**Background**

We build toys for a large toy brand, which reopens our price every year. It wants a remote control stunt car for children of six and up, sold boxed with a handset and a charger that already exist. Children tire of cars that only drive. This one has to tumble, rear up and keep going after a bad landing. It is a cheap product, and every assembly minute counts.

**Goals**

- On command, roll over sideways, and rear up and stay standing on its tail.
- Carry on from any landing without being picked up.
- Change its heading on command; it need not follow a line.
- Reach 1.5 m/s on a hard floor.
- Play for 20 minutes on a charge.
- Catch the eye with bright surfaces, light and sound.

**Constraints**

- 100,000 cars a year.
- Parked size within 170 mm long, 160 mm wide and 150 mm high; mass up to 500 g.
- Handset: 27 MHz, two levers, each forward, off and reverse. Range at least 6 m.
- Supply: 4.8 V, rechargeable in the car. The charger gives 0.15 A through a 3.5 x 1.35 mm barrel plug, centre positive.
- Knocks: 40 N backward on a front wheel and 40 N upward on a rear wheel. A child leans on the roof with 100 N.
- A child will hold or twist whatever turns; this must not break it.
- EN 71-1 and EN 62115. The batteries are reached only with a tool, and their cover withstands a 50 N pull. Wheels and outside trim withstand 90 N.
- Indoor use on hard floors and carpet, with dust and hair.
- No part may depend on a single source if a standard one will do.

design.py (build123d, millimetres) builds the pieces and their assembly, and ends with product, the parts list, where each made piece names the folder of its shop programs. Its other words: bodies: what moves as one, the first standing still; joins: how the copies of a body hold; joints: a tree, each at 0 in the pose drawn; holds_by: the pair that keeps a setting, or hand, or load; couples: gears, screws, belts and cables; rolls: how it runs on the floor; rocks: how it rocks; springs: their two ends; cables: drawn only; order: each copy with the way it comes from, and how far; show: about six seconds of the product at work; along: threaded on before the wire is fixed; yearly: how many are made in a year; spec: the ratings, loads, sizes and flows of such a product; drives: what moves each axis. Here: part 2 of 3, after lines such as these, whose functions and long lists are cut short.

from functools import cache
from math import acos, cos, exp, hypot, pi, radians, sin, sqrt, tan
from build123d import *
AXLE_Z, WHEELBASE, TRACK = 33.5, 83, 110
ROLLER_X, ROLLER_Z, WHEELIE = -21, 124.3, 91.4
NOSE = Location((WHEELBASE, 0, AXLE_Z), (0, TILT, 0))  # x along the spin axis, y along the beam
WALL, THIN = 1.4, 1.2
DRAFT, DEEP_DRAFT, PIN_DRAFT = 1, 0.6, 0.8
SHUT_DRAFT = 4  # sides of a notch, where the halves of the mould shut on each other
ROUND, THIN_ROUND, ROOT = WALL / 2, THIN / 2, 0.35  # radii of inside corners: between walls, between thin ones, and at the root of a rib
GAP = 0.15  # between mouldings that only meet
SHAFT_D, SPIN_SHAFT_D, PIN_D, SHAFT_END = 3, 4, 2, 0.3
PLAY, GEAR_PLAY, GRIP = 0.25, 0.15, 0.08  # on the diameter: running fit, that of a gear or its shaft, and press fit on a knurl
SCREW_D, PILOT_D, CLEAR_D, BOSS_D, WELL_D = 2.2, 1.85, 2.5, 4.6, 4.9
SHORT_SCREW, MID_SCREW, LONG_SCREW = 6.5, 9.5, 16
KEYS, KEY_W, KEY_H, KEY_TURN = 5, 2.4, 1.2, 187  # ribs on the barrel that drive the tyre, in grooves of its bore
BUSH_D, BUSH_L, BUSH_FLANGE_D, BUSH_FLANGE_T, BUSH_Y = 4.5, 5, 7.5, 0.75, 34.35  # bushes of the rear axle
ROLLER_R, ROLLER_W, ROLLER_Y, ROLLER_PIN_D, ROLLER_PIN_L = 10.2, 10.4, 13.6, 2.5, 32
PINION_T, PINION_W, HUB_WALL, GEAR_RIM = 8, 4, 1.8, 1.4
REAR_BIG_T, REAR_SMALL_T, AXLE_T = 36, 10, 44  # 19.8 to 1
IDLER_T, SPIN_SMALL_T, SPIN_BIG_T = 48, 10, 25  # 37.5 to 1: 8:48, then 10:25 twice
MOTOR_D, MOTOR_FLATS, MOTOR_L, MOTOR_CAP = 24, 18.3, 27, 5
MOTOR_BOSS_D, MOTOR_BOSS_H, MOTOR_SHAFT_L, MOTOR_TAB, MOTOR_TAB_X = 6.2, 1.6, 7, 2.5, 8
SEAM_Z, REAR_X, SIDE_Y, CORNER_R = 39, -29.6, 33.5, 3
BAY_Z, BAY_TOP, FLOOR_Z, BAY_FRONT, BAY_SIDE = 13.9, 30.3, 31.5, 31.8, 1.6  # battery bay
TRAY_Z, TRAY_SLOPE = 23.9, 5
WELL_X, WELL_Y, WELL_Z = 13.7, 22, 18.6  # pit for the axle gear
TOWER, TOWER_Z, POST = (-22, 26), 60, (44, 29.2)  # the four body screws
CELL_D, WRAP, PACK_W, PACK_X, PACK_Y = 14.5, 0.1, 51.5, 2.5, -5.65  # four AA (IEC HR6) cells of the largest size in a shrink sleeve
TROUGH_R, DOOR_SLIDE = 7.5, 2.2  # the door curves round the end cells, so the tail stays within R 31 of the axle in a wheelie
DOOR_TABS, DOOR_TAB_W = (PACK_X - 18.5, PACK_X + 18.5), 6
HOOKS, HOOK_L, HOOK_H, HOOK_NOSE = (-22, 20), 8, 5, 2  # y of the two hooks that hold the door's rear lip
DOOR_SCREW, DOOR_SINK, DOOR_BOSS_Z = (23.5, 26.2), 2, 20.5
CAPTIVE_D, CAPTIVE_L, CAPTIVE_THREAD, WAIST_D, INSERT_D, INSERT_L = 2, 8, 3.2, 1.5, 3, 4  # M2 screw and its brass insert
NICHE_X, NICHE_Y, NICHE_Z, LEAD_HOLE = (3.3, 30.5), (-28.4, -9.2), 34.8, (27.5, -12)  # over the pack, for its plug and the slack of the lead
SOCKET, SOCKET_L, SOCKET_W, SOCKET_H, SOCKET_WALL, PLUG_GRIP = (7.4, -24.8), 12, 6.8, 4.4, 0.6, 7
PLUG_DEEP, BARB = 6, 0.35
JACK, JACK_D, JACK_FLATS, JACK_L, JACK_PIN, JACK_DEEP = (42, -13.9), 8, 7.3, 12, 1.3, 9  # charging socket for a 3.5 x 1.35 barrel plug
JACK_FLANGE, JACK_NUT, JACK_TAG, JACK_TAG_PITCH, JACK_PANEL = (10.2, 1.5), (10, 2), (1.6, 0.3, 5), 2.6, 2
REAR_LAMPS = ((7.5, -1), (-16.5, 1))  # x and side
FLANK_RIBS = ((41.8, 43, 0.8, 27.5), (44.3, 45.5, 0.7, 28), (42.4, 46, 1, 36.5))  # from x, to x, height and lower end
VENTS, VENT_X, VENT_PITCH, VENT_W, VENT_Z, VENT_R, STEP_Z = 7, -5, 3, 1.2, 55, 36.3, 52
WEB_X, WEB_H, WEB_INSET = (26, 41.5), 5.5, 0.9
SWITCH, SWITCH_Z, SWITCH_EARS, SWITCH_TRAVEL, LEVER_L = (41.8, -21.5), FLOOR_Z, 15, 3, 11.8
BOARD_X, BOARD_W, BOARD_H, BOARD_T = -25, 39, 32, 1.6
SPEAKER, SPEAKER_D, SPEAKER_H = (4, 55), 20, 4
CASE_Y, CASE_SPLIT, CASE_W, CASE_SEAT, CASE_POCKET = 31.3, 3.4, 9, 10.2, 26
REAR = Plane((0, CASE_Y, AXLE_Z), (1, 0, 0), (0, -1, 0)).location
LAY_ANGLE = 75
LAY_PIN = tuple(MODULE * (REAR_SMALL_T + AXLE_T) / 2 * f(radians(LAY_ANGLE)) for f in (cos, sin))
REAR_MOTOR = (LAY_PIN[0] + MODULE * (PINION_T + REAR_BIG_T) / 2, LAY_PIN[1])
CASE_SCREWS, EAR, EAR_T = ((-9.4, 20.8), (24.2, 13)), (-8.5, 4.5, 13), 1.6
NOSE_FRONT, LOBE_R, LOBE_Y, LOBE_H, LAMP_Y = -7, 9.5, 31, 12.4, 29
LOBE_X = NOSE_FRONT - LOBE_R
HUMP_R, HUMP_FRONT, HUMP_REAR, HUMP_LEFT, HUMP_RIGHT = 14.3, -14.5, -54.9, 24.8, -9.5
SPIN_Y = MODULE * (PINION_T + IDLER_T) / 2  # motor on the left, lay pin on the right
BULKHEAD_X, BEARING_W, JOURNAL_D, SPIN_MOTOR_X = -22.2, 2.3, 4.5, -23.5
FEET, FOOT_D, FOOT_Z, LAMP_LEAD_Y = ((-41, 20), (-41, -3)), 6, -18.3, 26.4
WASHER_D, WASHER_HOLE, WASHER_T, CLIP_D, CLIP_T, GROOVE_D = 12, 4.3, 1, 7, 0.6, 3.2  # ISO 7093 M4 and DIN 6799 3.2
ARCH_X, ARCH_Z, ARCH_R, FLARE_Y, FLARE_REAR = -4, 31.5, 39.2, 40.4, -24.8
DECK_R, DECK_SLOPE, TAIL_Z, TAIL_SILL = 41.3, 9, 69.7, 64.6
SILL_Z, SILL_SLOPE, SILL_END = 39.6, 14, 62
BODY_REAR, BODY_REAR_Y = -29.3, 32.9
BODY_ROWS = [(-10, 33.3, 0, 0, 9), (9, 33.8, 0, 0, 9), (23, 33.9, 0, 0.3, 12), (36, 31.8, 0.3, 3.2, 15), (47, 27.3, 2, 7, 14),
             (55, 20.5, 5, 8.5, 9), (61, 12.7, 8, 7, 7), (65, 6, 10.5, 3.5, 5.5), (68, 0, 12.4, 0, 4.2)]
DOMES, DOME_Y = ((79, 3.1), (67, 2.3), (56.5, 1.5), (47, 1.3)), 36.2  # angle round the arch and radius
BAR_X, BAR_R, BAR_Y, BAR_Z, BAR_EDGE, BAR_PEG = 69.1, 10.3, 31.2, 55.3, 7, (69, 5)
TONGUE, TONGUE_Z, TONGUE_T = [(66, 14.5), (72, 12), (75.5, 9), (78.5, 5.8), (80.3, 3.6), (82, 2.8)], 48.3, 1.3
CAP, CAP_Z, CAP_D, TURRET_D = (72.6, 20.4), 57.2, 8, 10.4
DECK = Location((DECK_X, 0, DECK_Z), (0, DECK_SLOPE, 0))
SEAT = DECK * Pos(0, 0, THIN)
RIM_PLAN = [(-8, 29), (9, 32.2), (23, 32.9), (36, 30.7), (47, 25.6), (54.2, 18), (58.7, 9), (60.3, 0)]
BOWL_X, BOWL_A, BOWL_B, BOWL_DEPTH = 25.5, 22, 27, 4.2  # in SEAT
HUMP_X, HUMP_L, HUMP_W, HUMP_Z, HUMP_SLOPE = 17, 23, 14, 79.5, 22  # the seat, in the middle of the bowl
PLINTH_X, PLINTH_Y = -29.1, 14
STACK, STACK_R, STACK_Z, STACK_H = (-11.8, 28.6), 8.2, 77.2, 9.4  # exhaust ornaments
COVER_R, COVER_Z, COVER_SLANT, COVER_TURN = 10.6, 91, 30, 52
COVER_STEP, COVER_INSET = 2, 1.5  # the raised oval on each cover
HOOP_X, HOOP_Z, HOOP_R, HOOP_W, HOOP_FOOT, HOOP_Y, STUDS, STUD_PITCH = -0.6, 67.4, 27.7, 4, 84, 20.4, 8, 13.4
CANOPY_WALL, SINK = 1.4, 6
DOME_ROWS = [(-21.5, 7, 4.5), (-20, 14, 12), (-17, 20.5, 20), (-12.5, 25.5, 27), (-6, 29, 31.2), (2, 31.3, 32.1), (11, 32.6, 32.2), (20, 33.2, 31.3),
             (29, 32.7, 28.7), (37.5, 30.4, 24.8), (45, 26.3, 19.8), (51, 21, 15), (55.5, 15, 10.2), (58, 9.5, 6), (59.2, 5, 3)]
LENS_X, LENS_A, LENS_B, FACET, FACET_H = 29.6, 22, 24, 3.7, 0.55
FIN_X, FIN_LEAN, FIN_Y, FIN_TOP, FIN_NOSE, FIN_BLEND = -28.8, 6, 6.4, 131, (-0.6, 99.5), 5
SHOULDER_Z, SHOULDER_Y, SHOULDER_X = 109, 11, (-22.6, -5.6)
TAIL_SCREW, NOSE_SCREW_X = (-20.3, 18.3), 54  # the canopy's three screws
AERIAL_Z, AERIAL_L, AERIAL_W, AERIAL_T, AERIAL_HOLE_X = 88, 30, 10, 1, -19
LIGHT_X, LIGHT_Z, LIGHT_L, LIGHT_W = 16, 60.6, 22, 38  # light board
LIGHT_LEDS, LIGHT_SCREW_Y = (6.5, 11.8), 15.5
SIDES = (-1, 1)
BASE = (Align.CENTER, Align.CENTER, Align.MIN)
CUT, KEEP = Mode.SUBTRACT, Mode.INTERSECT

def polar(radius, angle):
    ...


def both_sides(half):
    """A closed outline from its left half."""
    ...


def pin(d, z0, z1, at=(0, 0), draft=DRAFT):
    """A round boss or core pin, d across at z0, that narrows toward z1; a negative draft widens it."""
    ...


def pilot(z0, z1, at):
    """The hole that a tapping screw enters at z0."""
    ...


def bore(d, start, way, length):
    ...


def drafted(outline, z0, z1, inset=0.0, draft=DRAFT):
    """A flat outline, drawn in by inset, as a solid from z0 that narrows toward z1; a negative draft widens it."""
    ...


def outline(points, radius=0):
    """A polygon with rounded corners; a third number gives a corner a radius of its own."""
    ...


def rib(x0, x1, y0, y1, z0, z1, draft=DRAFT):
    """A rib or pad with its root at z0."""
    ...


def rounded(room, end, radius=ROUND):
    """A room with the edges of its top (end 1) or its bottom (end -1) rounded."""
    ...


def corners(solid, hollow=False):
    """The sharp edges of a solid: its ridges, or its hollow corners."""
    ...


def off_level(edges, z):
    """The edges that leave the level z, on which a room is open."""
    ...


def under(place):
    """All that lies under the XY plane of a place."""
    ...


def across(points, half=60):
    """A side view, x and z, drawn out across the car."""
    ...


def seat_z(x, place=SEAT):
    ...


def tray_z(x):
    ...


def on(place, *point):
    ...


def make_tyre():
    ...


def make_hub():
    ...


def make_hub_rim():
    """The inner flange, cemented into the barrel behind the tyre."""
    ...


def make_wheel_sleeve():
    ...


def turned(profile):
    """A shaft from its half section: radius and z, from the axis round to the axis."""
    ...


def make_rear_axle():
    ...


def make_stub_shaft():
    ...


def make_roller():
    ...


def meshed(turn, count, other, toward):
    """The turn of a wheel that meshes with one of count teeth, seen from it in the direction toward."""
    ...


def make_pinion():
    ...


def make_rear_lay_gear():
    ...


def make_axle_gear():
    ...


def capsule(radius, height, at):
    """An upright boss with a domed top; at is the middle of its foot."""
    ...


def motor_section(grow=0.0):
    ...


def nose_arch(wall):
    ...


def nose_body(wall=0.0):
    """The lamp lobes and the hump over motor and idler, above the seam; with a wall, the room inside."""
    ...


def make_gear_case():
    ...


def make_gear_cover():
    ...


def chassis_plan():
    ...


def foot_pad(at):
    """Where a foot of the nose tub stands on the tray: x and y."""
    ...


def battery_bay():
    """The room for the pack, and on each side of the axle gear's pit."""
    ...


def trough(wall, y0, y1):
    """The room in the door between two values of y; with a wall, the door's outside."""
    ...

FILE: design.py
def niche(wall=0.0):
    box = rib(NICHE_X[0] - wall, NICHE_X[1] + wall, NICHE_Y[0] - wall, NICHE_Y[1] + wall, BAY_TOP, NICHE_Z + wall, DEEP_DRAFT)
    return box.fillet(THIN_ROUND + wall, off_level(box.edges(), BAY_TOP))


def cradle(grow=0.0):
    """The notch in the front wall that the nose tub lies in."""
    room = GAP + grow + LOBE_H * (tan(radians(SHUT_DRAFT)) - tan(radians(DRAFT)))
    sides = rib(HUMP_REAR, LOBE_X, HUMP_RIGHT - room, HUMP_LEFT + room, 0, -HUMP_R - 1, SHUT_DRAFT)
    return (nose_arch(-GAP - grow) & sides).moved(NOSE)


HOOK_X = PACK_X - 1.5 * CELL_D - TROUGH_R  # the inner face of the door's rear lip


def ledge_windows():
    """The holes in the roof over the ledges that the door's hooks slide onto."""
    top, ledge = FLOOR_Z + ROUND, TRAY_Z + WALL
    wall = rib(REAR_X + WALL + 0.08, 0, -40, 40, top, ledge, DEEP_DRAFT)
    return [rib(REAR_X, HOOK_X + 0.02, y - HOOK_L - 0.02, y - 0.08, ledge, top, -SHUT_DRAFT) & wall for y in HOOKS]


def axle_slots():
    """The seats of the two bushes, open toward the seam."""
    r, inner = (BUSH_D + 0.04) / 2, BUSH_Y + BUSH_FLANGE_T - BUSH_L - 0.2
    return [cut for side in SIDES for cut in (bore(2 * r, (0, side * inner, AXLE_Z), (0, side, 0), 20), rib(-r, r, side * inner, side * 50, AXLE_Z, SEAM_Z, -SHUT_DRAFT))]


def lamp_notches():
    return [bore(5.1, (x, side * (SIDE_Y - 3), SEAM_Z), (0, side, 0), 20) for x, side in REAR_LAMPS]


def tab_slots():
    return [rib(x - DOOR_TAB_W / 2 - 0.2, x + DOOR_TAB_W / 2 + 0.2, -40, BAY_SIDE + 0.3 - SIDE_Y, BAY_Z - 0.05, BAY_Z + WALL + 0.2, 0) for x in DOOR_TABS]


def vents(side):
    columns = [VENT_X + k * VENT_PITCH for k in range(VENTS)]
    return [rib(x - VENT_W / 2, x + VENT_W / 2, side * (SIDE_Y - 2.2), side * 40, VENT_Z, ARCH_Z + sqrt(VENT_R**2 - (x - ARCH_X) ** 2), 0) for x in columns]


def make_lower_chassis():
    front, right = BAY_FRONT + WALL, BAY_SIDE - SIDE_Y
    with BuildPart(mode=Mode.PRIVATE) as deep:  # the tray ahead of the bay, and the gear pit
        add(across([(front - 0.1, SEAM_Z), (front + 0.1, tray_z(front) + WALL), (60, tray_z(60) + WALL), (60, SEAM_Z)]))
        add(rib(-WELL_X, WELL_X, WELL_Y, SIDE_Y + 1, FLOOR_Z, WELL_Z + WALL, DEEP_DRAFT))
        add(rib(-40, 60, -40, 40, FLOOR_Z, SEAM_Z, 0))
        add(drafted(chassis_plan(), SEAM_Z, BAY_Z, WALL, DEEP_DRAFT), mode=KEEP)
        fillet(off_level(corners(deep.part), SEAM_Z) + corners(deep.part, hollow=True), ROUND)
    with BuildPart() as chassis:
        add(across([(-40, SEAM_Z), (-40, TRAY_Z), (front, TRAY_Z), (60, tray_z(60)), (60, SEAM_Z)]))
        add(trough(WALL, -40, right))  # the bay's right wall, and its two ears under the door's tabs
        add([rib(x - DOOR_TAB_W / 2 - 2, x + DOOR_TAB_W / 2 + 2, -40, right, BAY_Z + 0.1, BAY_Z - 1.9, 0) for x in DOOR_TABS])
        add(trough(-0.1, WELL_Y - 2, 40) - under(Pos(0, 0, WELL_Z)))  # pit and left wall, which the door passes under
        add(drafted(chassis_plan(), SEAM_Z, BAY_Z - 3, draft=DEEP_DRAFT), mode=KEEP)
        add([deep.part, battery_bay(), trough(WALL + 0.1, -40, WELL_Y - 2) & rib(-40, 40, right - 0.1, 40, TRAY_Z, BAY_Z - 3, -DEEP_DRAFT)], mode=CUT)
        for side in SIDES:
            add(rib(side * 1.9, side * 3, -28, WELL_Y - 2, FLOOR_Z - 0.5, AXLE_Z + 2))  # keeps the wires off the axle
            fillet(chassis.edges(Select.NEW), ROOT)
        add(niche(THIN))
        add(niche(), mode=CUT)
        add(pin(2.6, NICHE_Z, NICHE_Z + 2, LEAD_HOLE, 0), mode=CUT)
        x, y = SOCKET
        end, beside = x + SOCKET_L + PLUG_GRIP, y + SOCKET_W / 2 + 0.2
        add(rib(x, end, beside, beside + THIN, NICHE_Z + 0.1, BAY_TOP + 1))  # a loose cradle for plug and socket
        add([rib(at + way * 0.2, at + way * 1.2, NICHE_Y[0] - 0.3, y - 2.1, NICHE_Z + 0.1, BAY_TOP + 1) for at, way in zip((x, end), SIDES)])
        add([rib(REAR_X + 1, HOOK_X, y - HOOK_L, y - 0.1, BAY_TOP + 0.1, TRAY_Z, 0) for y in HOOKS])  # ledges for the door's hooks
        add(ledge_windows(), mode=CUT)
        add(pin(JACK_NUT[0] + 1, -THIN, -JACK_PANEL, draft=12).moved(JACK_PLACE))  # land for the charging socket's nut
        add(pin(JACK_D + 0.3, BAY_Z, FLOOR_Z, JACK, 0) & rib(0, 60, *(JACK[1] + side * (JACK_FLATS / 2 + 0.1) for side in SIDES), 0, FLOOR_Z, 0), mode=CUT)
        add(cradle(), mode=CUT)
        for side in SIDES:
            tower, post = (TOWER[0], side * TOWER[1]), (POST[0], side * POST[1])
            add([pin(7.6, TOWER_Z, FLOOR_Z - 0.5, tower, -DEEP_DRAFT), pin(7.6, SEAM_Z, tray_z(POST[0]) + 0.7, post, -DEEP_DRAFT)])
            add(rib(BOARD_X - 1.3, BOARD_X + BOARD_T + 1.6, side * (BOARD_W / 2 - 1.1), side * (TOWER[1] - 2.8), FLOOR_Z - 0.5, 48, DEEP_DRAFT))
            add(rib(BOARD_X - 0.08, BOARD_X + BOARD_T + 0.08, 0, side * (BOARD_W / 2 + 0.1), FLOOR_Z, 49, -0.5), mode=CUT)  # board slot
            add([pin(WELL_D + 0.2, TOWER_Z - WALL, BAY_TOP - 0.1, tower, -DEEP_DRAFT), pin(WELL_D + 0.2, SEAM_Z - WALL, BAY_Z, post, -DEEP_DRAFT)], mode=CUT)
            add([pin(CLEAR_D, TOWER_Z, TOWER_Z - 2, tower, 0), pin(CLEAR_D, SEAM_Z, SEAM_Z - 2, post, 0)], mode=CUT)
            add([rib(x0, x1, side * (SIDE_Y - 0.8), side * (SIDE_Y + out), SEAM_Z, z) for x0, x1, out, z in FLANK_RIBS])
            add(pin(5.8, tray_z(SWITCH[0] + side * SWITCH_EARS / 2) + 0.7, SWITCH_Z, (SWITCH[0] + side * SWITCH_EARS / 2, SWITCH[1])))
            add(pilot(SWITCH_Z, SWITCH_Z - SHORT_SCREW, (SWITCH[0] + side * SWITCH_EARS / 2, SWITCH[1])), mode=CUT)
            add(rib(-4.2, 4.2, side * (SIDE_Y - 0.8), side * BUSH_Y, SEAM_Z, AXLE_Z - 4.2, DEEP_DRAFT))  # pad under the bush's flange
        add(battery_bay() & rib(BAY_FRONT - 2, front, -26, -17, BAY_Z, BAY_TOP, 0), mode=CUT)  # the switch's rear boss is flush with the bay
        add(axle_slots(), mode=CUT)
        add(lamp_notches(), mode=CUT)
        add(rib(SWITCH[0] - 3.4, SWITCH[0] + 3.4, SWITCH[1] - 1.9, SWITCH[1] + 1.9, BAY_Z, TRAY_Z + 1.5, 0), mode=CUT)  # switch lever
        for foot in FEET:
            at = foot_pad(foot)
            add(pin(9, tray_z(at[0]) + 0.7, 30, at) & under(NOSE * Pos(0, 0, FOOT_Z)))
            add([pin(6.2, BAY_Z, 30, at) & under(NOSE * Pos(0, 0, FOOT_Z - WALL)), pin(CLEAR_D + 0.4, BAY_Z, 30, at, 0)], mode=CUT)
        ear = on(REAR, *EAR)
        add([pin(BOSS_D + 0.2, FLOOR_Z - 0.5, ear[2], ear[:2]), pin(2 * INSERT_D, DOOR_BOSS_Z, BAY_TOP + 0.5, DOOR_SCREW, -DEEP_DRAFT)])
        deep_end = DOOR_BOSS_Z + INSERT_L + 1.2
        add([pilot(ear[2], FLOOR_Z, ear[:2]), pin(3.4, FLOOR_Z, deep_end + THIN, DOOR_SCREW)], mode=CUT)
        add(pin(INSERT_D + 0.02, DOOR_BOSS_Z, deep_end, DOOR_SCREW, DEEP_DRAFT), mode=CUT)
        x, y, z = on(REAR, *REAR_MOTOR, CASE_SEAT + MOTOR_L)
        add(rib(x - 4, x + 4, y - 0.1, y - 1.8, FLOOR_Z - 0.5, z - 5))  # stop behind the motor
        add(rib(x - 0.7, x + 0.7, y - 1, y + 9, FLOOR_Z - 0.5, z - MOTOR_FLATS / 2 - 0.05))  # rest under it
        add(tab_slots(), mode=CUT)
    return chassis.part


def hook_notches():
    return [rib(REAR_X - 10, HOOK_X + 0.5, y - HOOK_NOSE - 1, y, TRAY_Z - 0.05, TRAY_Z + WALL + 0.2, 0) for y in HOOKS]


def door_ends():
    """What lies between the door's right and left end."""
    return rib(-40, 40, BAY_SIDE - SIDE_Y, SIDE_Y - 0.3, TRAY_Z - 0.05, BAY_Z, 0.5)


def make_battery_door():
    """A trough under the pack, held at its four corners: it slides to the right, onto two tabs and two hooks, and the screw locks it."""
    right, left, land = BAY_SIDE - SIDE_Y, SIDE_Y - 0.3, BAY_Z + DOOR_SINK + THIN
    with BuildPart() as door:
        add(trough(WALL, -40, 40))
        add(door_ends(), mode=KEEP)
        add(trough(0, -40, 40) - rib(-40, 40, left - WALL - 0.2, 40, BAY_Z, WELL_Z - 0.05), mode=CUT)  # a flange stiffens the left edge
        add([rib(x - DOOR_TAB_W / 2, x + DOOR_TAB_W / 2, -SIDE_Y + 0.2, right + 1, BAY_Z + WALL, BAY_Z) for x in DOOR_TABS])
        add([rib(HOOK_X - THIN, HOOK_X, y - HOOK_NOSE, y + HOOK_L, TRAY_Z - 0.1, TRAY_Z + HOOK_H, 0.5) for y in HOOKS])
        add(hook_notches(), mode=CUT)
        add([rib(PACK_X - 6, PACK_X + 6, y, y + 1.2, BAY_Z, BAY_Z + 0.3, 20) for y in (18, 20.5, 23)], mode=CUT)  # thumb grip
        add([pin(WELL_D + 2, BAY_Z + 1, land, DOOR_SCREW), pin(BOSS_D + 0.4, land, DOOR_BOSS_Z - 0.04, DOOR_SCREW)])
        add(pin(WELL_D - 0.3, BAY_Z + DOOR_SINK, BAY_Z, DOOR_SCREW, -DRAFT), mode=CUT)  # the screw's head is sunk
        # The hole is narrower than the screw's thread, which is wound through it once; undone, the thread waits in the room behind it
        add([pin(WAIST_D + 0.15, BAY_Z, land, DOOR_SCREW, 0), pin(CAPTIVE_D + 0.4, land, DOOR_BOSS_Z, DOOR_SCREW, -DRAFT)], mode=CUT)
    return door.part


@cache
def below_sill(drop=0.0):
    """All that lies under the body's lower edge: tail, wheel arch and rising sill."""
    r, tail, sill = ARCH_R - drop, TAIL_SILL - drop, SILL_Z - drop
    start, foot = (ARCH_X - sqrt(r**2 - (tail - ARCH_Z) ** 2), tail), (ARCH_X + sqrt(r**2 - (sill - ARCH_Z) ** 2), sill)
    with BuildPart() as part:
        with BuildSketch(Plane.XZ):
            with BuildLine():
                ThreePointArc(start, (ARCH_X, ARCH_Z + r), foot)
                rise = sill + (SILL_END - foot[0]) * tan(radians(SILL_SLOPE))
                Polyline(foot, (SILL_END, rise), (SILL_END + 8, BAR_Z - 6), (120, BAR_Z - 6), (120, 0), (-70, 0), (-70, tail), start)
            make_face()
        extrude(amount=80, both=True)
    return part.part


def make_upper_chassis():
    top = ARCH_Z + ARCH_R
    with BuildPart(mode=Mode.PRIVATE) as shell:
        add(drafted(chassis_plan(), SEAM_Z, STEP_Z, draft=0.55))
        add(drafted(chassis_plan(), STEP_Z, top, 0.4, 0.55))
    with BuildPart() as chassis:
        add(shell.part)
        add([rib(FLARE_REAR, FLARE_REAR + THIN, side * (SIDE_Y - 1.5), side * (SIDE_Y + 0.15), SEAM_Z, top, 0.55) for side in SIDES])  # bead by each rear corner
        add(below_sill(0.05), mode=KEEP)
        add(drafted(chassis_plan(), SEAM_Z, SEAM_Z + WEB_H, WEB_INSET, 0.55) & rib(*WEB_X, -40, 40, SEAM_Z, top))  # carries on behind the body's sill
        add(drafted(chassis_plan(), SEAM_Z, top, 2, -0.55), mode=CUT)
        add(rib(POST[0] + 2, 60, -30, 30, SEAM_Z - 1, top, 0), mode=CUT)  # open toward the nose
        for side in SIDES:
            tower, post = (TOWER[0], side * TOWER[1]), (POST[0], side * POST[1])
            add(rib(REAR_X + 1, TOWER[0] + 1.5, side * (TOWER[1] - 1.5), side * (SIDE_Y - 1), SEAM_Z, SEAM_Z + WALL))  # corner lug round the tower
            add(pin(8.3, SEAM_Z, SEAM_Z + WALL, tower, 0), mode=CUT)
            add(pin(7.4, SEAM_Z, SEAM_Z + WALL, post))
            add(pin(CLEAR_D, SEAM_Z, SEAM_Z + WALL, post, 0), mode=CUT)
            half = BUSH_D / 2 - 0.1 + (SEAM_Z - AXLE_Z) * tan(radians(SHUT_DRAFT))
            tongue = rib(-BUSH_D, BUSH_D, side * (SIDE_Y - 1.8), side * (SIDE_Y - 0.1), SEAM_Z, AXLE_Z + 1.4) & rib(-half, half, -40, 40, SEAM_Z, AXLE_Z, SHUT_DRAFT)
            add(tongue - bore(BUSH_D + 0.04, (0, 0, AXLE_Z), (0, side, 0), 50))  # bears on the bush
            add(rib(SPEAKER[0] + side * 7.5 - 0.7, SPEAKER[0] + side * 7.5 + 0.7, 1 - SIDE_Y, 4.5 - SIDE_Y, SEAM_Z, SPEAKER[1] - 7.45))  # speaker rests
            add(vents(side), mode=CUT)
        add(lamp_notches(), mode=CUT)
    return chassis.part


# ---------------------------------------------------------------- body
def body_section(depth, wall):
    """The body's outline at a depth under the deck; with a wall, that of the room inside."""
    lean = depth * tan(radians(1.2))
    plan = [(BODY_REAR + CORNER_R, BODY_REAR_Y), *((x + dx * (1 - exp(-depth / run)), y + dy * (1 - exp(-depth / run))) for x, y, dx, dy, run in BODY_ROWS)]
    half = [(BODY_REAR + CORNER_R, BODY_REAR_Y + lean - wall)]
    for k, (x, y, dx, dy, run) in enumerate(BODY_ROWS, 1):
        out = Vector(plan[k - 1][1] - plan[k + 1][1], plan[k + 1][0] - plan[k - 1][0]).normalized() if y else Vector(1, 0)
        slope = (out.X * dx + out.Y * dy) * exp(-depth / run) / run
        shift = lean * bool(y) - wall * hypot(1 if y else 1.2, slope)
        half.append((plan[k][0] + out.X * shift, plan[k][1] + out.Y * shift))
    spot = lambda x, y: Vector(x, y, seat_z(x, DECK) - depth)
    r, (cx, cy), edges = CORNER_R + lean - wall, (BODY_REAR + CORNER_R, BODY_REAR_Y - CORNER_R), []
    for side in SIDES:
        edges.append(Edge.make_three_point_arc(*(spot(cx + polar(r, a)[0], side * (cy + polar(r, a)[1])) for a in (180, 135, 90))))
        edges.append(Edge.make_spline([spot(x, side * y) for x, y in half], parameters=[0, 16, 35, 49, 62, 75, 87, 98, 107, 114]))
    return Wire([Edge.make_line(spot(cx - r, cy), spot(cx - r, -cy)), *edges])


@cache
def below_deck(drop=0.0):
    """All that lies under the body's top: level tail, the crest over the arch, and the sloping deck."""
    r, tail = DECK_R - drop, TAIL_Z - drop
    start, crest = (ARCH_X - sqrt(r**2 - (tail - ARCH_Z) ** 2), tail), (ARCH_X + polar(r, 90 - DECK_SLOPE)[0], ARCH_Z + polar(r, 90 - DECK_SLOPE)[1])
    with BuildPart() as part:
        with BuildSketch(Plane.XZ):
            with BuildLine():
                ThreePointArc(start, (ARCH_X, ARCH_Z + r), crest)
                Polyline(crest, (110, crest[1] - (110 - crest[0]) * tan(radians(DECK_SLOPE))), (110, 0), (-60, 0), (-60, tail), start)
            make_face()
        extrude(amount=70, both=True)
    return part.part


@cache
def body_loft(wall=0.0):
    with BuildPart() as part:
        add(Solid.make_loft([body_section(depth, wall) for depth in (-0.5, 1, 3, 5.5, 8.5, 12, 16, 21, 26, 31, 36)]))
        add(below_deck(wall), mode=KEEP)
    return part.part


@cache
def bar_body(wall=0.0):
    """The nose bar as a solid loaf; with a wall, the room under it."""
    with BuildSketch() as plan:
        with Locations((BAR_X, 0)):
            SlotOverall(2 * (BAR_Y - wall) + 0.4, 2 * (BAR_R - wall) + 0.4, rotation=90)
    with BuildPart() as bar:
        add(drafted(plan.sketch, BAR_Z - 15, BAR_Z - wall, draft=1.5))
        fillet(bar.edges().group_by(Axis.Z)[-1], BAR_EDGE - wall)
    return bar.part


def oval(x, along, wide, z=0.0):
    """A level ellipse on the car's centre line, by its half axes."""
    return Face(Wire([Edge.make_ellipse(wide, along, Plane((x, 0, z), (0, 1, 0), (0, 0, 1)))]))


def bowl(grow, z0, z1, slope=1.1):
    """The cockpit's oval between two heights in SEAT; its side slopes in toward the floor."""
    rims = [oval(BOWL_X, BOWL_A + grow + slope * z, BOWL_B + grow + slope * z, z).outer_wire() for z in (z0, z1)]
    return Solid.make_loft(rims, ruled=True).moved(SEAT)

def arch_flare():
    with BuildPart() as flare:
        with BuildSketch(Plane((ARCH_X, 0, ARCH_Z), (1, 0, 0), (0, 0, 1))):
            with BuildLine():
                Polyline((ARCH_R + 3.6, BODY_REAR_Y - 0.6), (ARCH_R - 0.5, BODY_REAR_Y - 0.6), (ARCH_R - 0.5, FLARE_Y + 0.15), (ARCH_R + 0.9, FLARE_Y - 0.25))
                RadiusArc((ARCH_R + 0.9, FLARE_Y - 0.25), (ARCH_R + 1.9, FLARE_Y - 1.3), 1.4)
                Line((ARCH_R + 1.9, FLARE_Y - 1.3), (ARCH_R + 1.6, FLARE_Y - 2))
                RadiusArc((ARCH_R + 1.6, FLARE_Y - 2), (ARCH_R + 3.6, BODY_REAR_Y - 0.6), -12)
            make_face()
        revolve(axis=Axis((ARCH_X, 0, ARCH_Z), (0, -1, 0)), revolution_arc=135)
        add(across([(FLARE_REAR - 0.5, 50), (FLARE_REAR + 1.2, 80), (-50, 80), (-50, 50)]), mode=CUT)
        add(below_deck(0.1), mode=KEEP)
    return flare.part


def hump_clearance():
    return nose_body(-GAP).moved(NOSE) & rib(40, BAR_X, -25, 26, 0, 70, 0)


def nose_clearance():
    """What the nose bar and the lamp lobes take out of the body."""
    return [bar_body(-GAP), nose_body(-0.3).moved(NOSE)]


NOSE_PAD_Z = seat_z(NOSE_SCREW_X, DECK) - 2.4


def make_body():
    flare = arch_flare()
    with BuildPart(mode=Mode.PRIVATE) as room:
        add(body_loft(WALL))
        fillet([edge for edge in corners(room.part) if edge.center().Z > seat_z(edge.center().X, DECK) - 9], ROUND)  # under the deck's edge
        for side in SIDES:
            add(pin(BOSS_D, TOWER_Z, TAIL_Z, (TOWER[0], side * TOWER[1]), -DRAFT), mode=CUT)
            add(pin(BOSS_D, SEAM_Z + WALL, TAIL_Z, (POST[0], side * POST[1]), -PIN_DRAFT), mode=CUT)
            add(rib(POST[0] - 0.6, POST[0] + 0.6, side * POST[1], side * 40, SILL_Z + 3.2, TAIL_Z, -DEEP_DRAFT), mode=CUT)
            add(pin(5.6, TAIL_Z - WALL - 0.3, TAIL_Z + 2, (TAIL_SCREW[0], side * TAIL_SCREW[1]), -DRAFT), mode=CUT)
            add(pin(4, BAR_Z, TAIL_Z, (BAR_PEG[0], side * BAR_PEG[1]), -DRAFT), mode=CUT)
            add(rib(BOARD_X - 1.5, BOARD_X + 3, side * 11.4, side * 12.6, FLOOR_Z + BOARD_H + 0.15, TAIL_Z, -DRAFT), mode=CUT)  # holds the receiver board down
        add(pin(5.6, NOSE_PAD_Z, TAIL_Z, (NOSE_SCREW_X, 0), -DRAFT), mode=CUT)
    with BuildPart() as body:
        add(body_loft())
        add([flare, flare.mirror(Plane.XZ)])
        for angle, r in DOMES:
            dx, dz = polar(ARCH_R + 2.1 - 0.25 * r, angle)
            add([capsule(r, r + 2, (ARCH_X + dx, side * DOME_Y, ARCH_Z + dz - 2)) for side in SIDES])
        add(below_sill(), mode=CUT)
        add([pin(BOSS_D, SEAM_Z + WALL, SILL_Z + 4, (POST[0], side * POST[1]), -PIN_DRAFT) for side in SIDES])
        add([pin(BOSS_D, TOWER_Z, TAIL_Z - 1, (TOWER[0], side * TOWER[1]), -DRAFT) for side in SIDES])
        add([rib(BOARD_X - 1.5, BOARD_X + 3, side * 11.4, side * 12.6, FLOOR_Z + BOARD_H + 0.15, TAIL_Z - 1, -DRAFT) for side in SIDES])
        add(bar_body(-TONGUE_T) & drafted(outline(both_sides(TONGUE)), TONGUE_Z, BAR_Z + 3))  # the tongue that hangs over the bar
        add(room.part, mode=CUT)
        add(nose_clearance(), mode=CUT)
        add([pin(2.4, BAR_Z + 1, BAR_Z - 2.2, (BAR_PEG[0], side * BAR_PEG[1]), 0) for side in SIDES])
        opening = oval(on(SEAT, BOWL_X, 0, -2)[0], BOWL_A + 0.7, BOWL_B + 1)  # for the cockpit's bowl
        add(drafted(opening, 60, 80, draft=0) - under(DECK * Pos(0, 0, -WALL - 0.2)), mode=CUT)
        for side in SIDES:
            add([pilot(TOWER_Z, TAIL_Z - 1, (TOWER[0], side * TOWER[1])), pilot(SEAM_Z + WALL, SEAM_Z + 11, (POST[0], side * POST[1]))], mode=CUT)
            add(pin(CLEAR_D, TAIL_Z - 3, TAIL_Z + 2, (TAIL_SCREW[0], side * TAIL_SCREW[1]), 0), mode=CUT)
        add([pin(CLEAR_D, NOSE_PAD_Z - 1, TAIL_Z, (NOSE_SCREW_X, 0), 0), pin(4, TAIL_Z - 3, TAIL_Z + 4, (AERIAL_HOLE_X, 0), 0)], mode=CUT)
    return body.part


def make_nose_bar():
    with BuildPart() as bar:
        add(bar_body())
        add([pin(TURRET_D, CAP_Z, BAR_Z - 6, (CAP[0], side * CAP[1]), -DRAFT) for side in SIDES])
        add(bar_body(THIN), mode=CUT)
        add([pin(CAP_D + 2, BAR_Z - 0.5, CAP_Z - 4.2, (CAP[0], side * CAP[1])) for side in SIDES])
        add([pin(CAP_D + 0.05, CAP_Z, CAP_Z - 3, (CAP[0], side * CAP[1]), 0) for side in SIDES], mode=CUT)
        add([pin(2.5, CAP_Z, CAP_Z - 4.2, (CAP[0], side * CAP[1]), 0) for side in SIDES], mode=CUT)  # clears the cap's gate
        add(under(NOSE * Pos(0, 0, LOBE_H + 0.05)), mode=CUT)
        add(hump_clearance(), mode=CUT)
        add(drafted(outline(both_sides([(50, 22), (60.5, 22), (65.5, 9)])), 40, 60, draft=0), mode=CUT)  # open behind
        add([pin(2.45, BAR_Z - 3, BAR_Z + 1, (BAR_PEG[0], side * BAR_PEG[1]), 0) for side in SIDES], mode=CUT)
    return bar.part


def make_nose_cap():
    r = CAP_D / 2
    with BuildPart() as cap:
        with BuildSketch(Plane.XZ):  # a bright ring round a sunk dome
            with BuildLine():
                Polyline((0, 0), (r - 0.3, 0), (r, 0.3), (r, 2.8), (r - 0.3, 3.2), (r - 0.9, 3.2), (r - 1.5, 1.6), (0, 1.6), (0, 0))
            make_face()
        revolve(axis=Axis.Z)
        add(capsule(1.7, 2.6, (0, 0, 0.4)))
    return cap.part


# ---------------------------------------------------------------- cockpit and canopy
@cache
def plinth_plan():
    with BuildSketch() as plan:
        Polygon(*both_sides([(PLINTH_X, PLINTH_Y), (STACK[0] - 8, STACK[1] - 2), (STACK[0] + 6, STACK[1] - 2)]), align=None)
        with Locations(*[(STACK[0], side * STACK[1]) for side in SIDES]):
            Circle(COVER_R + 0.2)
    return plan.sketch


def fin_rear(z):
    """x of the fin's back at a height."""
    return FIN_X + (z - seat_z(FIN_X)) * tan(radians(FIN_LEAN))


def cockpit_hump(wall=0.0):
    with BuildSketch() as plan:
        with Locations((HUMP_X, 0)):
            SlotOverall(HUMP_L + 2, HUMP_W + 2)
    with BuildPart() as hump:
        add(drafted(plan.sketch, 58, 90, wall, 6) & under(Pos(HUMP_X, 0, HUMP_Z - 1.1 * wall) * Rot(0, HUMP_SLOPE, 0)))
        fillet(hump.faces().filter_by(GeomType.PLANE).sort_by(Axis.Z)[-1].edges(), 3 - wall)
    return hump.part


def plinth_room():
    room = (drafted(plinth_plan(), TAIL_SILL, STACK_Z + 3, THIN) & under(DECK) & rib(-40, ARCH_X - 3.5, -50, 50, 60, 90, 0)).solid()
    return room.fillet(THIN_ROUND, off_level(room.edges(), TAIL_SILL))


def cockpit_hollows():
    """What is cored out from below: the pads of the exhausts, and the posts of the roll hoop."""
    pads = [rounded(pin(2 * STACK_R - 2.8, STACK_Z - 1.6, TAIL_Z, (STACK[0], side * STACK[1]), -DRAFT), 1, THIN_ROUND) for side in SIDES]
    posts = [rib(HOOP_X - 1.8, HOOP_X + 1.8, side * (HOOP_Y - 2.3), side * (HOOP_Y + 1.3), TAIL_Z, HOOP_FOOT - 2.4, 2) for side in SIDES]
    return pads + [post.fillet(THIN_ROUND, off_level(post.edges(), TAIL_Z)) for post in posts]


def make_cockpit():
    with BuildSketch() as rim:
        with BuildLine():
            Spline(*both_sides(RIM_PLAN))
            Line((RIM_PLAN[0][0], -RIM_PLAN[0][1]), RIM_PLAN[0])
        make_face()
    floor, in_bowl = lambda x: seat_z(x) - BOWL_DEPTH, bowl(0.9, -BOWL_DEPTH - 0.55, 16)
    with BuildPart() as cockpit:
        add(drafted(plinth_plan(), TAIL_SILL, STACK_Z + 3))
        add(drafted(rim.sketch, 55, STACK_Z + 3, draft=0))
        add(under(SEAT), mode=KEEP)
        add(below_deck(), mode=CUT)
        add(plinth_room(), mode=CUT)
        add(bowl(1.7, -BOWL_DEPTH - THIN, -0.5))
        add(bowl(0, -BOWL_DEPTH, 0.5), mode=CUT)
        add(cockpit_hump() & in_bowl)
        add(cockpit_hump(THIN), mode=CUT)
        add(rib(30, 46, -1.6, 1.6, floor(46) - 0.6, floor(46) + 4.4, 8) - under(SEAT * Pos(0, 0, -BOWL_DEPTH - 0.5)))  # centre ridge
        for side in SIDES:
            add([rib(x, x + 1.6, side * 7.5, side * 12, floor(x) - 0.8, floor(x) + 2.6, 5) for x in (30, 33, 36, 39)])  # ribbed blocks
            for x, y, r, lift in ((LIGHT_X, LIGHT_SCREW_Y, 2.9, 0), (33, 16, 2.4, 0), (38.5, 18, 2.6, 2), (45, 13, 2.4, 2.6), (13, 24.5, 2.6, 3.6)):
                add(capsule(r, r + lift + 1.2, (x, side * y, floor(x) - 1.5)) - (under(SEAT * Pos(0, 0, -0.6)) - in_bowl))
            add(pin(BOSS_D, LIGHT_Z + BOARD_T, floor(LIGHT_X) - 0.6, (LIGHT_X, side * LIGHT_SCREW_Y), -DRAFT))
            add(pilot(LIGHT_Z + BOARD_T, LIGHT_Z + SHORT_SCREW + 0.6, (LIGHT_X, side * LIGHT_SCREW_Y)), mode=CUT)
            add([pin(5.5, LIGHT_Z, STACK_Z, (LIGHT_X + way * LIGHT_LEDS[0], side * LIGHT_LEDS[1]), 0) for way in SIDES], mode=CUT)
            stack, screw = (STACK[0], side * STACK[1]), (TAIL_SCREW[0], side * TAIL_SCREW[1])
            add(pin(2 * STACK_R, STACK_Z, TAIL_Z, stack, -DRAFT) - under(SEAT * Pos(0, 0, -0.6)))  # level pad for an exhaust
            add(pin(3.05, TAIL_Z, STACK_Z, stack, 0), mode=CUT)
            add((pin(5, STACK_Z + 1, TAIL_Z - 1, screw) & under(SEAT * Pos(0, 0, -0.6))) - below_deck())
            add(pin(CLEAR_D, TAIL_Z - 1, STACK_Z + 2, screw, 0), mode=CUT)
            add(rib(HOOP_X - 2.9, HOOP_X + 2.9, side * (HOOP_Y - 3.4), side * (HOOP_Y + 2.4), seat_z(HOOP_X) - 0.6, HOOP_FOOT, 2))  # post of the roll hoop
            add(pin(2.05, HOOP_FOOT - 3, HOOP_FOOT, (HOOP_X, side * HOOP_Y), 0), mode=CUT)
        add(cockpit_hollows(), mode=CUT)
        foot = fin_rear(AERIAL_Z) + CANOPY_WALL + 0.2
        add(rib(foot, foot + 1.6, -3, 3, AERIAL_Z - 0.15, seat_z(foot) - 0.8, -5))  # the fin board stands on it
        add([pin(CLEAR_D, 60, TAIL_Z, (NOSE_SCREW_X, 0), 0), pin(4, TAIL_Z, STACK_Z + 2, (AERIAL_HOLE_X, 0), 0)], mode=CUT)
    return cockpit.part


def slant(height, side=1):
    """The plane that cuts an exhaust's cover off, facing forward and inward."""
    return Pos(0, 0, height) * Rot(0, 0, -side * COVER_TURN) * Rot(0, COVER_SLANT, 0)


def exhaust_cone(wall=0.0):
    with BuildPart() as cone:
        add(pin(2 * (STACK_R - wall), 0, 20, draft=8) & under(Pos(0, 0, STACK_H - 1.1 * wall) * Rot(0, COVER_SLANT - 5, 0)))
        fillet(cone.faces().filter_by(GeomType.PLANE).sort_by(Axis.Z)[-1].edges(), 2 - wall)
    return cone.part


def make_exhaust():
    with BuildPart() as stack:
        add(exhaust_cone())
        add(exhaust_cone(THIN), mode=CUT)
        add([pin(3, 0, STACK_H + 2, draft=-PIN_DRAFT) & exhaust_cone(THIN / 2), pin(3, 0, -2.5, draft=0)])
    return stack.part


def make_stud_trim():
    """x across the car, y up from the arc's centre, z along the car."""
    foot, w = HOOP_FOOT - HOOP_Z, HOOP_W / 2
    with BuildPart() as hoop:
        with BuildSketch():
            Circle(HOOP_R)
            Circle(HOOP_R - 2.6, mode=CUT)
            with Locations((0, foot)):
                Rectangle(80, 40, align=(Align.CENTER, Align.MIN), mode=KEEP)
        extrude(amount=w, both=True)
        for k in range(STUDS):
            for steps in (((-0.4, 2.8, w - 0.05), (0.45, 2.55, w - 0.2)), ((0.4, 1.7, w - 0.6), (1.2, 0.3, 0.25))):  # an oblong pad, and the point on it
                stud = [Wire.make_polygon([(HOOP_R + up, i * a, j * b) for i, j in ((-1, -1), (1, -1), (1, 1), (-1, 1))]) for up, a, b in steps]
                add(Solid.make_loft(stud, ruled=True).rotate(Axis.Z, 90 + (k - (STUDS - 1) / 2) * STUD_PITCH))
        add([bore(2, (side * HOOP_Y, foot + 0.2, 0), (0, -1, 0), 2.6) for side in SIDES])
    return hoop.part


@cache
def dome(wall=0.0):
    sections = []
    for k, (x, b, c) in enumerate(DOME_ROWS):
        (x0, b0, c0), (x1, b1, c1) = DOME_ROWS[max(k - 1, 0)], DOME_ROWS[min(k + 1, len(DOME_ROWS) - 1)]
        run, widening = hypot(x1 - x0, c1 - c0), (b1 - b0) / (x1 - x0)
        shift = wall * (c1 - c0) / run
        size = b + widening * shift - wall * hypot(1, widening), c - wall * (x1 - x0) / run
        ring = [Vector(x + shift, size[0] * sin(pi * j / 12), -SINK - size[1] * cos(pi * j / 12)) for j in range(24)]
        sections.append(Wire([Edge.make_spline(ring, periodic=True, parameters=list(range(25)))]))
    return Solid.make_loft(sections).moved(SEAT)


def facets(skin):
    """The grid of small pyramids on the canopy's lens."""
    face = skin.faces().sort_by(SortBy.AREA)[-1]

    def spot(x, y):
        return max(face.find_intersection_points(Axis((x, y, 0), (0, 0, 1))), key=lambda hit: hit[0].Z)

    found, x = [], LENS_X - LENS_A + 0.6
    while x < LENS_X + LENS_A - 2:
        step = FACET * abs(spot(x + 1.5, 0)[1].Z)
        for k in range(-6, 7):
            if hypot((abs(x + step / 2 - LENS_X) + 0.47 * step) / LENS_A, (abs(k) + 0.47) * FACET / LENS_B) < 1.02:
                corners = [spot(x + step * (0.5 + 0.47 * i), FACET * (k + 0.47 * j)) for i, j in ((-1, -1), (1, -1), (1, 1), (-1, 1))]
                middle, out = spot(x + step / 2, FACET * k)
                base = [p - out * ((p - middle).dot(out) + 0.25) for p, _ in corners]
                sides = [Face(Wire.make_polygon([base[i], base[(i + 1) % 4], middle + out * FACET_H])) for i in range(4)]
                found.append(Solid(Shell([Face(Wire.make_polygon(base[::-1])), *sides])))
        x += step
    return found


@cache
def tail_parts(wall=0.0):
    """The fin's spine, its shoulders and the two exhaust covers; with a wall, the rooms inside them."""
    low, foot, (nose_x, nose_z), top = 66, seat_z(FIN_X) + 1, FIN_NOSE, FIN_TOP - wall
    with BuildPart() as spine:
        with BuildSketch(Plane.XZ):
            blend = [(nose_x + FIN_BLEND + 1, nose_z - 1.3), (nose_x, nose_z, FIN_BLEND)]  # outside, its front runs out into the dome
            front = [(nose_x - wall, nose_z - 0.3 * wall)] if wall else blend
            add(outline([(fin_rear(foot) + wall, low), (front[0][0] + 1.5, low), *front, (-13.2 - 0.7 * wall, top, 4.5 - wall),
                         (fin_rear(top) + wall, top, 4.5 - wall), (fin_rear(foot) + wall, foot)]))
        extrude(amount=12, both=True)
        add(rib(-60, 40, wall - FIN_Y, FIN_Y - wall, FIN_TOP + 1, low - 1, -2), mode=KEEP)
    rings = [outline([(x0 + wall, wall - y), (x1 - wall, wall - y), (x1 - wall, y - wall), (x0 + wall, y - wall)], 2.4 - wall).outer_wire().moved(Pos(0, 0, z))
             for x0, x1, y, z in ((SHOULDER_X[0] - 4, SHOULDER_X[1] + 9, SHOULDER_Y + 6, low),
                                  (SHOULDER_X[0] + 0.3, SHOULDER_X[1] - 0.6, SHOULDER_Y - 0.4, SHOULDER_Z + 3))]
    shoulder = Solid.make_loft(rings, ruled=True) & under(Pos(sum(SHOULDER_X) / 2, 0, SHOULDER_Z - wall) * Rot(0, DECK_SLOPE, 0))
    with BuildPart() as cover:
        for inset, height, edge in ((0, COVER_Z - COVER_STEP, 1.2), (COVER_INSET, COVER_Z, 1.8)):
            add(pin(2 * (COVER_R - inset - wall) + 1.4, low, FIN_TOP - 25, draft=5) & under(slant(height - 1.15 * wall)))
            if edge > wall:
                fillet(cover.faces().filter_by(GeomType.PLANE).sort_by(Axis.Z)[-1].edges(), edge - wall)
    left = cover.part.moved(Pos(*STACK))
    return [spine.part, shoulder, left, left.mirror(Plane.XZ)]


@cache
def canopy_body(wall=0.0):
    with BuildPart() as body:
        add(dome(wall))
        for part in tail_parts(wall):
            add(part)
    return body.part


def make_canopy():
    lens = oval(LENS_X, LENS_A + 0.6, LENS_B + 0.6)
    with BuildPart(mode=Mode.PRIVATE) as room:
        add(canopy_body(CANOPY_WALL))
        add(pin(BOSS_D, 60, 80, (NOSE_SCREW_X, 0), -DRAFT), mode=CUT)
        add(rib(NOSE_SCREW_X, NOSE_SCREW_X + 8, -0.7, 0.7, 60, 80, -DRAFT), mode=CUT)
    with BuildPart() as canopy:
        add(canopy_body())
        add(dome(-0.3) & drafted(lens, 72, 110, draft=0))
        add(facets(dome(-0.3)))
        for side in SIDES:  # screw lugs between fin and covers
            x, y = TAIL_SCREW
            lug = [(x + dx, side * (y + dy)) for dx, dy in ((-2.8, -5), (2.4, -5), (5, 6), (0.2, 7), (-2.8, 0.5))]
            add(drafted(outline(lug[::side], 1), 70, TAIL_Z + LONG_SCREW))
        add(room.part, mode=CUT)
        add(under(SEAT), mode=CUT)
        add([pilot(seat_z(TAIL_SCREW[0]) - 0.5, TAIL_Z + LONG_SCREW - 1, (TAIL_SCREW[0], side * TAIL_SCREW[1])) for side in SIDES], mode=CUT)
        add(pilot(seat_z(NOSE_SCREW_X) - 0.5, NOSE_PAD_Z + MID_SCREW + 0.6, (NOSE_SCREW_X, 0)), mode=CUT)
        add(bore(ROLLER_PIN_D + PLAY, (ROLLER_X, -10, ROLLER_Z), (0, 1, 0), 20), mode=CUT)
    return canopy.part


# ---------------------------------------------------------------- boards
def make_receiver_board():
    with BuildPart() as board:
        Box(BOARD_W, BOARD_H, BOARD_T, align=BASE)
    return board.part


def make_light_board():
    with BuildPart() as board:
        Box(LIGHT_L, LIGHT_W, BOARD_T, align=BASE)
        with Locations(*[(0, side * LIGHT_SCREW_Y) for side in SIDES]):
            Hole(CLEAR_D / 2)
    return board.part


def make_fin_board():
    with BuildPart() as board:
        Box(AERIAL_W, AERIAL_L, AERIAL_T, align=BASE)
    return board.part


# ---------------------------------------------------------------- bought parts
def make_motor():
    with BuildPart() as motor:
        extrude(motor_section(), MOTOR_CAP - MOTOR_L)
        fillet(motor.faces().sort_by(Axis.Z)[-1].edges(), 0.9)
        extrude(motor_section(-0.3).moved(Pos(0, 0, MOTOR_CAP - MOTOR_L)), -MOTOR_CAP)  # end cap
        add([pin(MOTOR_BOSS_D, 0, MOTOR_BOSS_H, draft=0), pin(MOTOR_BOSS_D, -MOTOR_L, -MOTOR_L - 1.5, draft=0)])
        add([rib(side * MOTOR_TAB_X - 0.2, side * MOTOR_TAB_X + 0.2, -1.2, 1.2, -MOTOR_L, -MOTOR_L - MOTOR_TAB, 0) for side in SIDES])  # terminals
        add(pin(PIN_D + 0.04, MOTOR_BOSS_H, -10.1, draft=0), mode=CUT)
    return motor.part


def make_motor_shaft():
    with BuildPart() as rotor:
        add(pin(PIN_D, -10, MOTOR_SHAFT_L, draft=0))
        chamfer(rotor.edges().group_by(Axis.Z)[-1], 0.2)
    return rotor.part


def make_battery_pack():
    """The sleeve bridges the valleys between the cells, and the fuse lies in one of them."""
    with BuildPart() as pack:
        with BuildSketch(Plane.XZ):
            SlotCenterToCenter(3 * CELL_D, CELL_D + 2 * WRAP)
        extrude(amount=PACK_W / 2, both=True)
    return pack.part


def make_battery_socket():
    """z = 0 is its mouth."""
    with BuildPart() as socket:
        Box(SOCKET_W, SOCKET_H, SOCKET_L, align=BASE)
        Box(SOCKET_W - 2 * SOCKET_WALL, SOCKET_H - 2 * SOCKET_WALL, PLUG_DEEP, align=BASE, mode=CUT)
        add(rib(-1.1, 1.1, 0, SOCKET_H, 1.5, 4, 0), mode=CUT)  # window for the plug's detent
        add(rib(-0.7, 0.7, 0, -SOCKET_H, 0, 4, 0), mode=CUT)  # keyway
    return socket.part


def make_battery_plug():
    """z = 0 is the socket's mouth; its detent is ramped both ways, so that the two are pulled apart by their bodies."""
    width, height = (size - 2 * SOCKET_WALL - 0.06 for size in (SOCKET_W, SOCKET_H))
    with BuildPart() as plug:
        Box(width, height, PLUG_DEEP, align=BASE)
        with Locations((0, 0, -PLUG_GRIP)):
            Box(SOCKET_W, SOCKET_H, PLUG_GRIP, align=BASE)
        with BuildSketch(Plane.YZ):
            Polygon((height / 2, 1.5), (height / 2 + BARB, 2), (height / 2, 3.4), align=None)
        extrude(amount=1, both=True)
        add(rib(-0.6, 0.6, 0, -SOCKET_H / 2, 0, 3.8, 0))  # key
    return plug.part


def make_charging_socket():
    """z = 0 is the panel's face, and the plug comes from +z."""
    flange_d, flange_h = JACK_FLANGE
    with BuildPart() as body:
        with Locations((0, 0, -JACK_L)):
            Cylinder(JACK_D / 2, JACK_L, align=BASE)
            Box(JACK_D, JACK_FLATS, JACK_L, align=BASE, mode=KEEP)  # two flats keep it from turning
        Cylinder(flange_d / 2, flange_h, align=BASE)
        chamfer(body.edges().group_by(Axis.Z)[-1], 0.5)
        add(pin(3.9, flange_h, flange_h - JACK_DEEP, draft=0), mode=CUT)
    return body.part


def make_charging_contacts():
    with BuildPart() as metal:
        with Locations((0, 0, JACK_FLANGE[1] - JACK_DEEP)):
            Cylinder(JACK_PIN / 2, JACK_DEEP - 1, align=BASE)
        fillet(metal.edges().group_by(Axis.Z)[-1], 0.4)
        with Locations((0, 0, -JACK_L - JACK_TAG[2])), GridLocations(0, JACK_TAG_PITCH, 1, 3):
            Box(*JACK_TAG, align=BASE)  # solder tags: sleeve, centre pin and a spare
    return metal.part


def make_charging_nut():
    flats, height = JACK_NUT
    with BuildPart() as nut:
        with BuildSketch(Plane.XY.offset(-JACK_PANEL)):
            RegularPolygon(flats / 2, 6, major_radius=False, rotation=30)
            Circle(JACK_D / 2 + 0.02, mode=CUT)
        extrude(amount=-height)
    return nut.part


def make_door_screw():
    waist, r = CAPTIVE_THREAD - CAPTIVE_L, CAPTIVE_D / 2
    with BuildPart() as screw:
        add(turned([(0, -CAPTIVE_L), (r - 0.25, -CAPTIVE_L), (r, 0.25 - CAPTIVE_L), (r, waist), (WAIST_D / 2, waist), (WAIST_D / 2, 0),
                    (2, 0), (2, 0.7), (1.2, 1.6), (0, 1.6)]))
        with Locations((0, 0, 1.6)), PolarLocations(0, 2, angular_range=180):
            Box(2.1, 0.5, 1.6, mode=CUT)  # cross recess
    return screw.part


def make_door_insert():
    with BuildPart() as insert:
        with Locations((0, 0, -INSERT_L)):
            Cylinder(INSERT_D / 2, INSERT_L, align=BASE)
        Hole(CAPTIVE_D / 2)
    return insert.part


def make_clutch_washer():
    with BuildPart() as washer:
        Cylinder(WASHER_D / 2, WASHER_T, align=BASE)
        Hole(WASHER_HOLE / 2)
    return washer.part


def make_clutch_clip():
    with BuildPart() as clip:
        with BuildSketch():
            Circle(CLIP_D / 2)
            Circle(GROOVE_D / 2, mode=CUT)
            Rectangle(CLIP_D, 0.85 * GROOVE_D, align=(Align.MIN, Align.CENTER), mode=CUT)
        extrude(amount=CLIP_T)
    return clip.part


def make_bush():
    """z = 0 is the flange's underside; the bore is as it runs."""
    with BuildPart() as bush:
        with Locations((0, 0, BUSH_FLANGE_T - BUSH_L)):
            Cylinder(BUSH_D / 2, BUSH_L, align=BASE)
        chamfer(bush.edges().group_by(Axis.Z)[0], 0.3)
        Cylinder(BUSH_FLANGE_D / 2, BUSH_FLANGE_T, align=BASE)
        Hole(SHAFT_D / 2 + 0.025)
    return bush.part


def make_switch():
    with BuildPart() as switch:
        Box(SWITCH_EARS + 4.4, 5.8, 0.5, align=BASE)
        Box(10.4, 5.8, 5, align=BASE)
        with Locations(*[(side * SWITCH_EARS / 2, 0) for side in SIDES]):
            Hole(1.2)
        Box(3 + SWITCH_TRAVEL, 3.1, 2, align=BASE, mode=CUT)
        with Locations(*[(3 * k, 0, 5) for k in (-1, 0, 1)]):
            Box(0.5, 1.6, 2.5, align=BASE)  # terminals
    return switch.part


def make_switch_lever():
    with BuildPart() as lever:
        with Locations((-SWITCH_TRAVEL / 2, 0, -LEVER_L)):
            Box(3, 3, LEVER_L + 1.95, align=BASE)
    return lever.part


def make_speaker():
    with BuildPart() as speaker:
        with BuildSketch(Plane.XZ):
            r = SPEAKER_D / 2
            Polygon((0, -0.7), (3.6, -1.3), (r - 1.6, -0.5), (r - 1.6, 0), (r, 0), (r, -1), (7.3, -2.5), (5, -2.5), (5, -SPEAKER_H), (0, -SPEAKER_H), align=None)
        revolve(axis=Axis.Z)
    return speaker.part


def led(d, height):
    with BuildPart() as lamp:
        Cylinder(d / 2, height, align=BASE)
        fillet(lamp.edges().group_by(Axis.Z)[-1], d / 2 - 0.15)
        Cylinder(d / 2 + 0.4, 1, align=BASE)
        add(rib(-1.5, 1.5, -0.25, 0.25, 0, -4, 0))
    return lamp.part


def make_nose_lamp():
    return led(3, 5.16)


def make_wheel_lamp():
    return led(5, 8.6)


def tapping_screw(length):
    with BuildPart() as screw:
        with BuildSketch(Plane.XZ):
            Polygon((0, -length), (0.2, -length), (SCREW_D / 2, 1.76 - length), (SCREW_D / 2, 0), (2.1, 0), (2.1, 1.06), (1.4, 1.83), (0, 1.83), align=None)
        revolve(axis=Axis.Z)
        with Locations((0, 0, 1.83)), PolarLocations(0, 2, angular_range=180):
            Box(2.2, 0.5, 1.6, mode=CUT)  # cross recess
    return screw.part


def dowel(length):
    with BuildPart() as rod:
        Cylinder(PIN_D / 2, length, align=BASE)
        chamfer(rod.edges().filter_by(GeomType.CIRCLE), 0.2)
    return rod.part


# ---------------------------------------------------------------- places
def sideways(x, y, z, side, turn=0):
    """A place whose z points to one side of the car."""
    return Plane((x, y, z), (1, 0, 0), (0, side, 0)).location * Rot(0, 0, turn)


def in_nose(x, y, turn=0):
    """A place on a shaft of the spin gearbox; its z points back."""
    return NOSE * Plane((x, y, 0), (0, 1, 0), (-1, 0, 0)).location * Rot(0, 0, turn)


def in_ball(x):
    """A place on the spin shaft in the ball; its z points forward, its x up."""
    return NOSE * Plane((x, 0, 0), (0, 0, 1), (1, 0, 0)).location


FLIP = Rot(180, 0, 0)
WHEELS = [(0, -1, 66), (0, 1, 20), (WHEELBASE, -1, 90), (WHEELBASE, 1, 50)]  # x, side and turn
HUB_PLACES = [sideways(x, side * TRACK / 2, AXLE_Z, side, turn) for x, side, turn in WHEELS]
TYRE_PLACES = [place * Rot(0, 0, KEY_TURN) * Rot(over, 0, 0) for place, over in zip(HUB_PLACES, (0, 180, 180, 0))]
REAR_LAY_TURN = meshed(0, AXLE_T, REAR_SMALL_T, LAY_ANGLE)
REAR_PINION_TURN = meshed(REAR_LAY_TURN, REAR_BIG_T, PINION_T, 0)
SPIN_LAY_TURN = meshed(0, SPIN_BIG_T, SPIN_SMALL_T, 180)
IDLER_TURN = meshed(SPIN_LAY_TURN, SPIN_BIG_T, SPIN_SMALL_T, 0)
SPIN_PINION_TURN = meshed(IDLER_TURN, IDLER_T, PINION_T, 0)
MOTOR_PLACES = [REAR * Pos(*REAR_MOTOR, CASE_SEAT) * FLIP, NOSE * Pos(SPIN_MOTOR_X, SPIN_Y) * Rot(0, 90, 0)]
NOSE_LAMP_PLACES = [NOSE * sideways(LOBE_X, side * LAMP_Y, 0, side, 90) for side in SIDES]
WHEEL_LAMP_PLACES = [sideways(x, side * (SIDE_Y - 3.05), SEAM_Z, side, 90) for x, side in REAR_LAMPS]
RECEIVER = Plane((BOARD_X, 0, FLOOR_Z + BOARD_H / 2), (0, 1, 0), (1, 0, 0)).location
LIGHT = Pos(LIGHT_X, 0, LIGHT_Z)
AERIAL = Pos(fin_rear(AERIAL_Z) + CANOPY_WALL + 0.05, 0, AERIAL_Z) * Rot(0, FIN_LEAN, 0) * Plane((0, 0, AERIAL_L / 2), (0, 1, 0), (1, 0, 0)).location
SPEAKER_PLACE = Pos(SPEAKER[0], 2.03 - SIDE_Y, SEAM_Z) * Rot(0.55, 0, 0) * sideways(0, 0, SPEAKER[1] - SEAM_Z, -1)
SWITCH_PLACE = Pos(*SWITCH, SWITCH_Z)
PACK = Pos(PACK_X, PACK_Y, BAY_Z + WALL + CELL_D / 2 + WRAP)
PLUG = Plane((SOCKET[0] + SOCKET_L, SOCKET[1], BAY_Z + WALL + CELL_D + 2 * WRAP + SOCKET_H / 2), (0, -1, 0), (-1, 0, 0)).location
JACK_PLACE = Pos(*JACK, tray_z(JACK[0])) * Rot(0, TRAY_SLOPE, 0) * FLIP

if __name__ == "__main__":
    tyre, hub, rim, sleeve, stub, roller, pinion = make_tyre(), make_hub(), make_hub_rim(), make_wheel_sleeve(), make_stub_shaft(), make_roller(), make_pinion()
    motor, rotor, cap, exhaust, nose_lamp, wheel_lamp = make_motor(), make_motor_shaft(), make_nose_cap(), make_exhaust(), make_nose_lamp(), make_wheel_lamp()
    bush, (short, mid, long) = make_bush(), (tapping_screw(length) for length in (SHORT_SCREW, MID_SCREW, LONG_SCREW))
    assembly = Compound(children=[
        Location() * make_lower_chassis(),  # Lower chassis-1
        Location() * make_upper_chassis(),  # Upper chassis-1
        Location() * make_battery_door(),  # Battery door-1
        Pos(*DOOR_SCREW, BAY_Z + DOOR_SINK) * FLIP * make_door_screw(),  # Door screw-1
        Pos(*DOOR_SCREW, DOOR_BOSS_Z) * FLIP * make_door_insert(),  # Door insert-1
        PACK * make_battery_pack(),  # Battery pack-1
        PLUG * make_battery_plug(),  # Battery plug-1
        PLUG * make_battery_socket(),  # Battery socket-1
        JACK_PLACE * make_charging_socket(),  # Charging socket-1
        JACK_PLACE * make_charging_contacts(),  # Charging contacts-1
        JACK_PLACE * Rot(0, 0, 30) * make_charging_nut(),  # Charging nut-1

        SWITCH_PLACE * make_switch(),  # Switch-1
        SWITCH_PLACE * make_switch_lever(),  # Switch lever-1
        *[SWITCH_PLACE * Pos(side * SWITCH_EARS / 2, 0, 0.5) * short for side in SIDES],  # Switch screw
        RECEIVER * make_receiver_board(),  # Receiver board-1
        SPEAKER_PLACE * make_speaker(),  # Speaker-1
        *[place * wheel_lamp for place in WHEEL_LAMP_PLACES],  # Wheel lamp
        *[place * motor for place in MOTOR_PLACES],  # Motor
        *[place * rotor for place in MOTOR_PLACES],  # Motor shaft
        REAR * Pos(*REAR_MOTOR, 4.2) * Rot(0, 0, REAR_PINION_TURN) * pinion,  # Pinion-1
        in_nose(SPIN_MOTOR_X + 6, SPIN_Y, SPIN_PINION_TURN) * pinion,  # Pinion-2
        REAR * make_gear_case(),  # Gear case-1
        REAR * make_gear_cover(),  # Gear cover-1
        REAR * Pos(*LAY_PIN, 0.1) * dowel(10),  # Rear lay pin-1
        REAR * Pos(*LAY_PIN, THIN + GAP) * Rot(0, 0, REAR_LAY_TURN) * make_rear_lay_gear(),  # Rear lay gear-1
        REAR * Pos(0, 0, THIN + GAP) * make_axle_gear(),  # Axle gear-1
        sideways(0, 0, AXLE_Z, 1) * make_rear_axle(),  # Rear axle-1
        *[sideways(0, side * BUSH_Y, AXLE_Z, side) * bush for side in SIDES],  # Axle bush
        *[REAR * Pos(*at, 2) * FLIP * short for at in CASE_SCREWS],  # Case screw
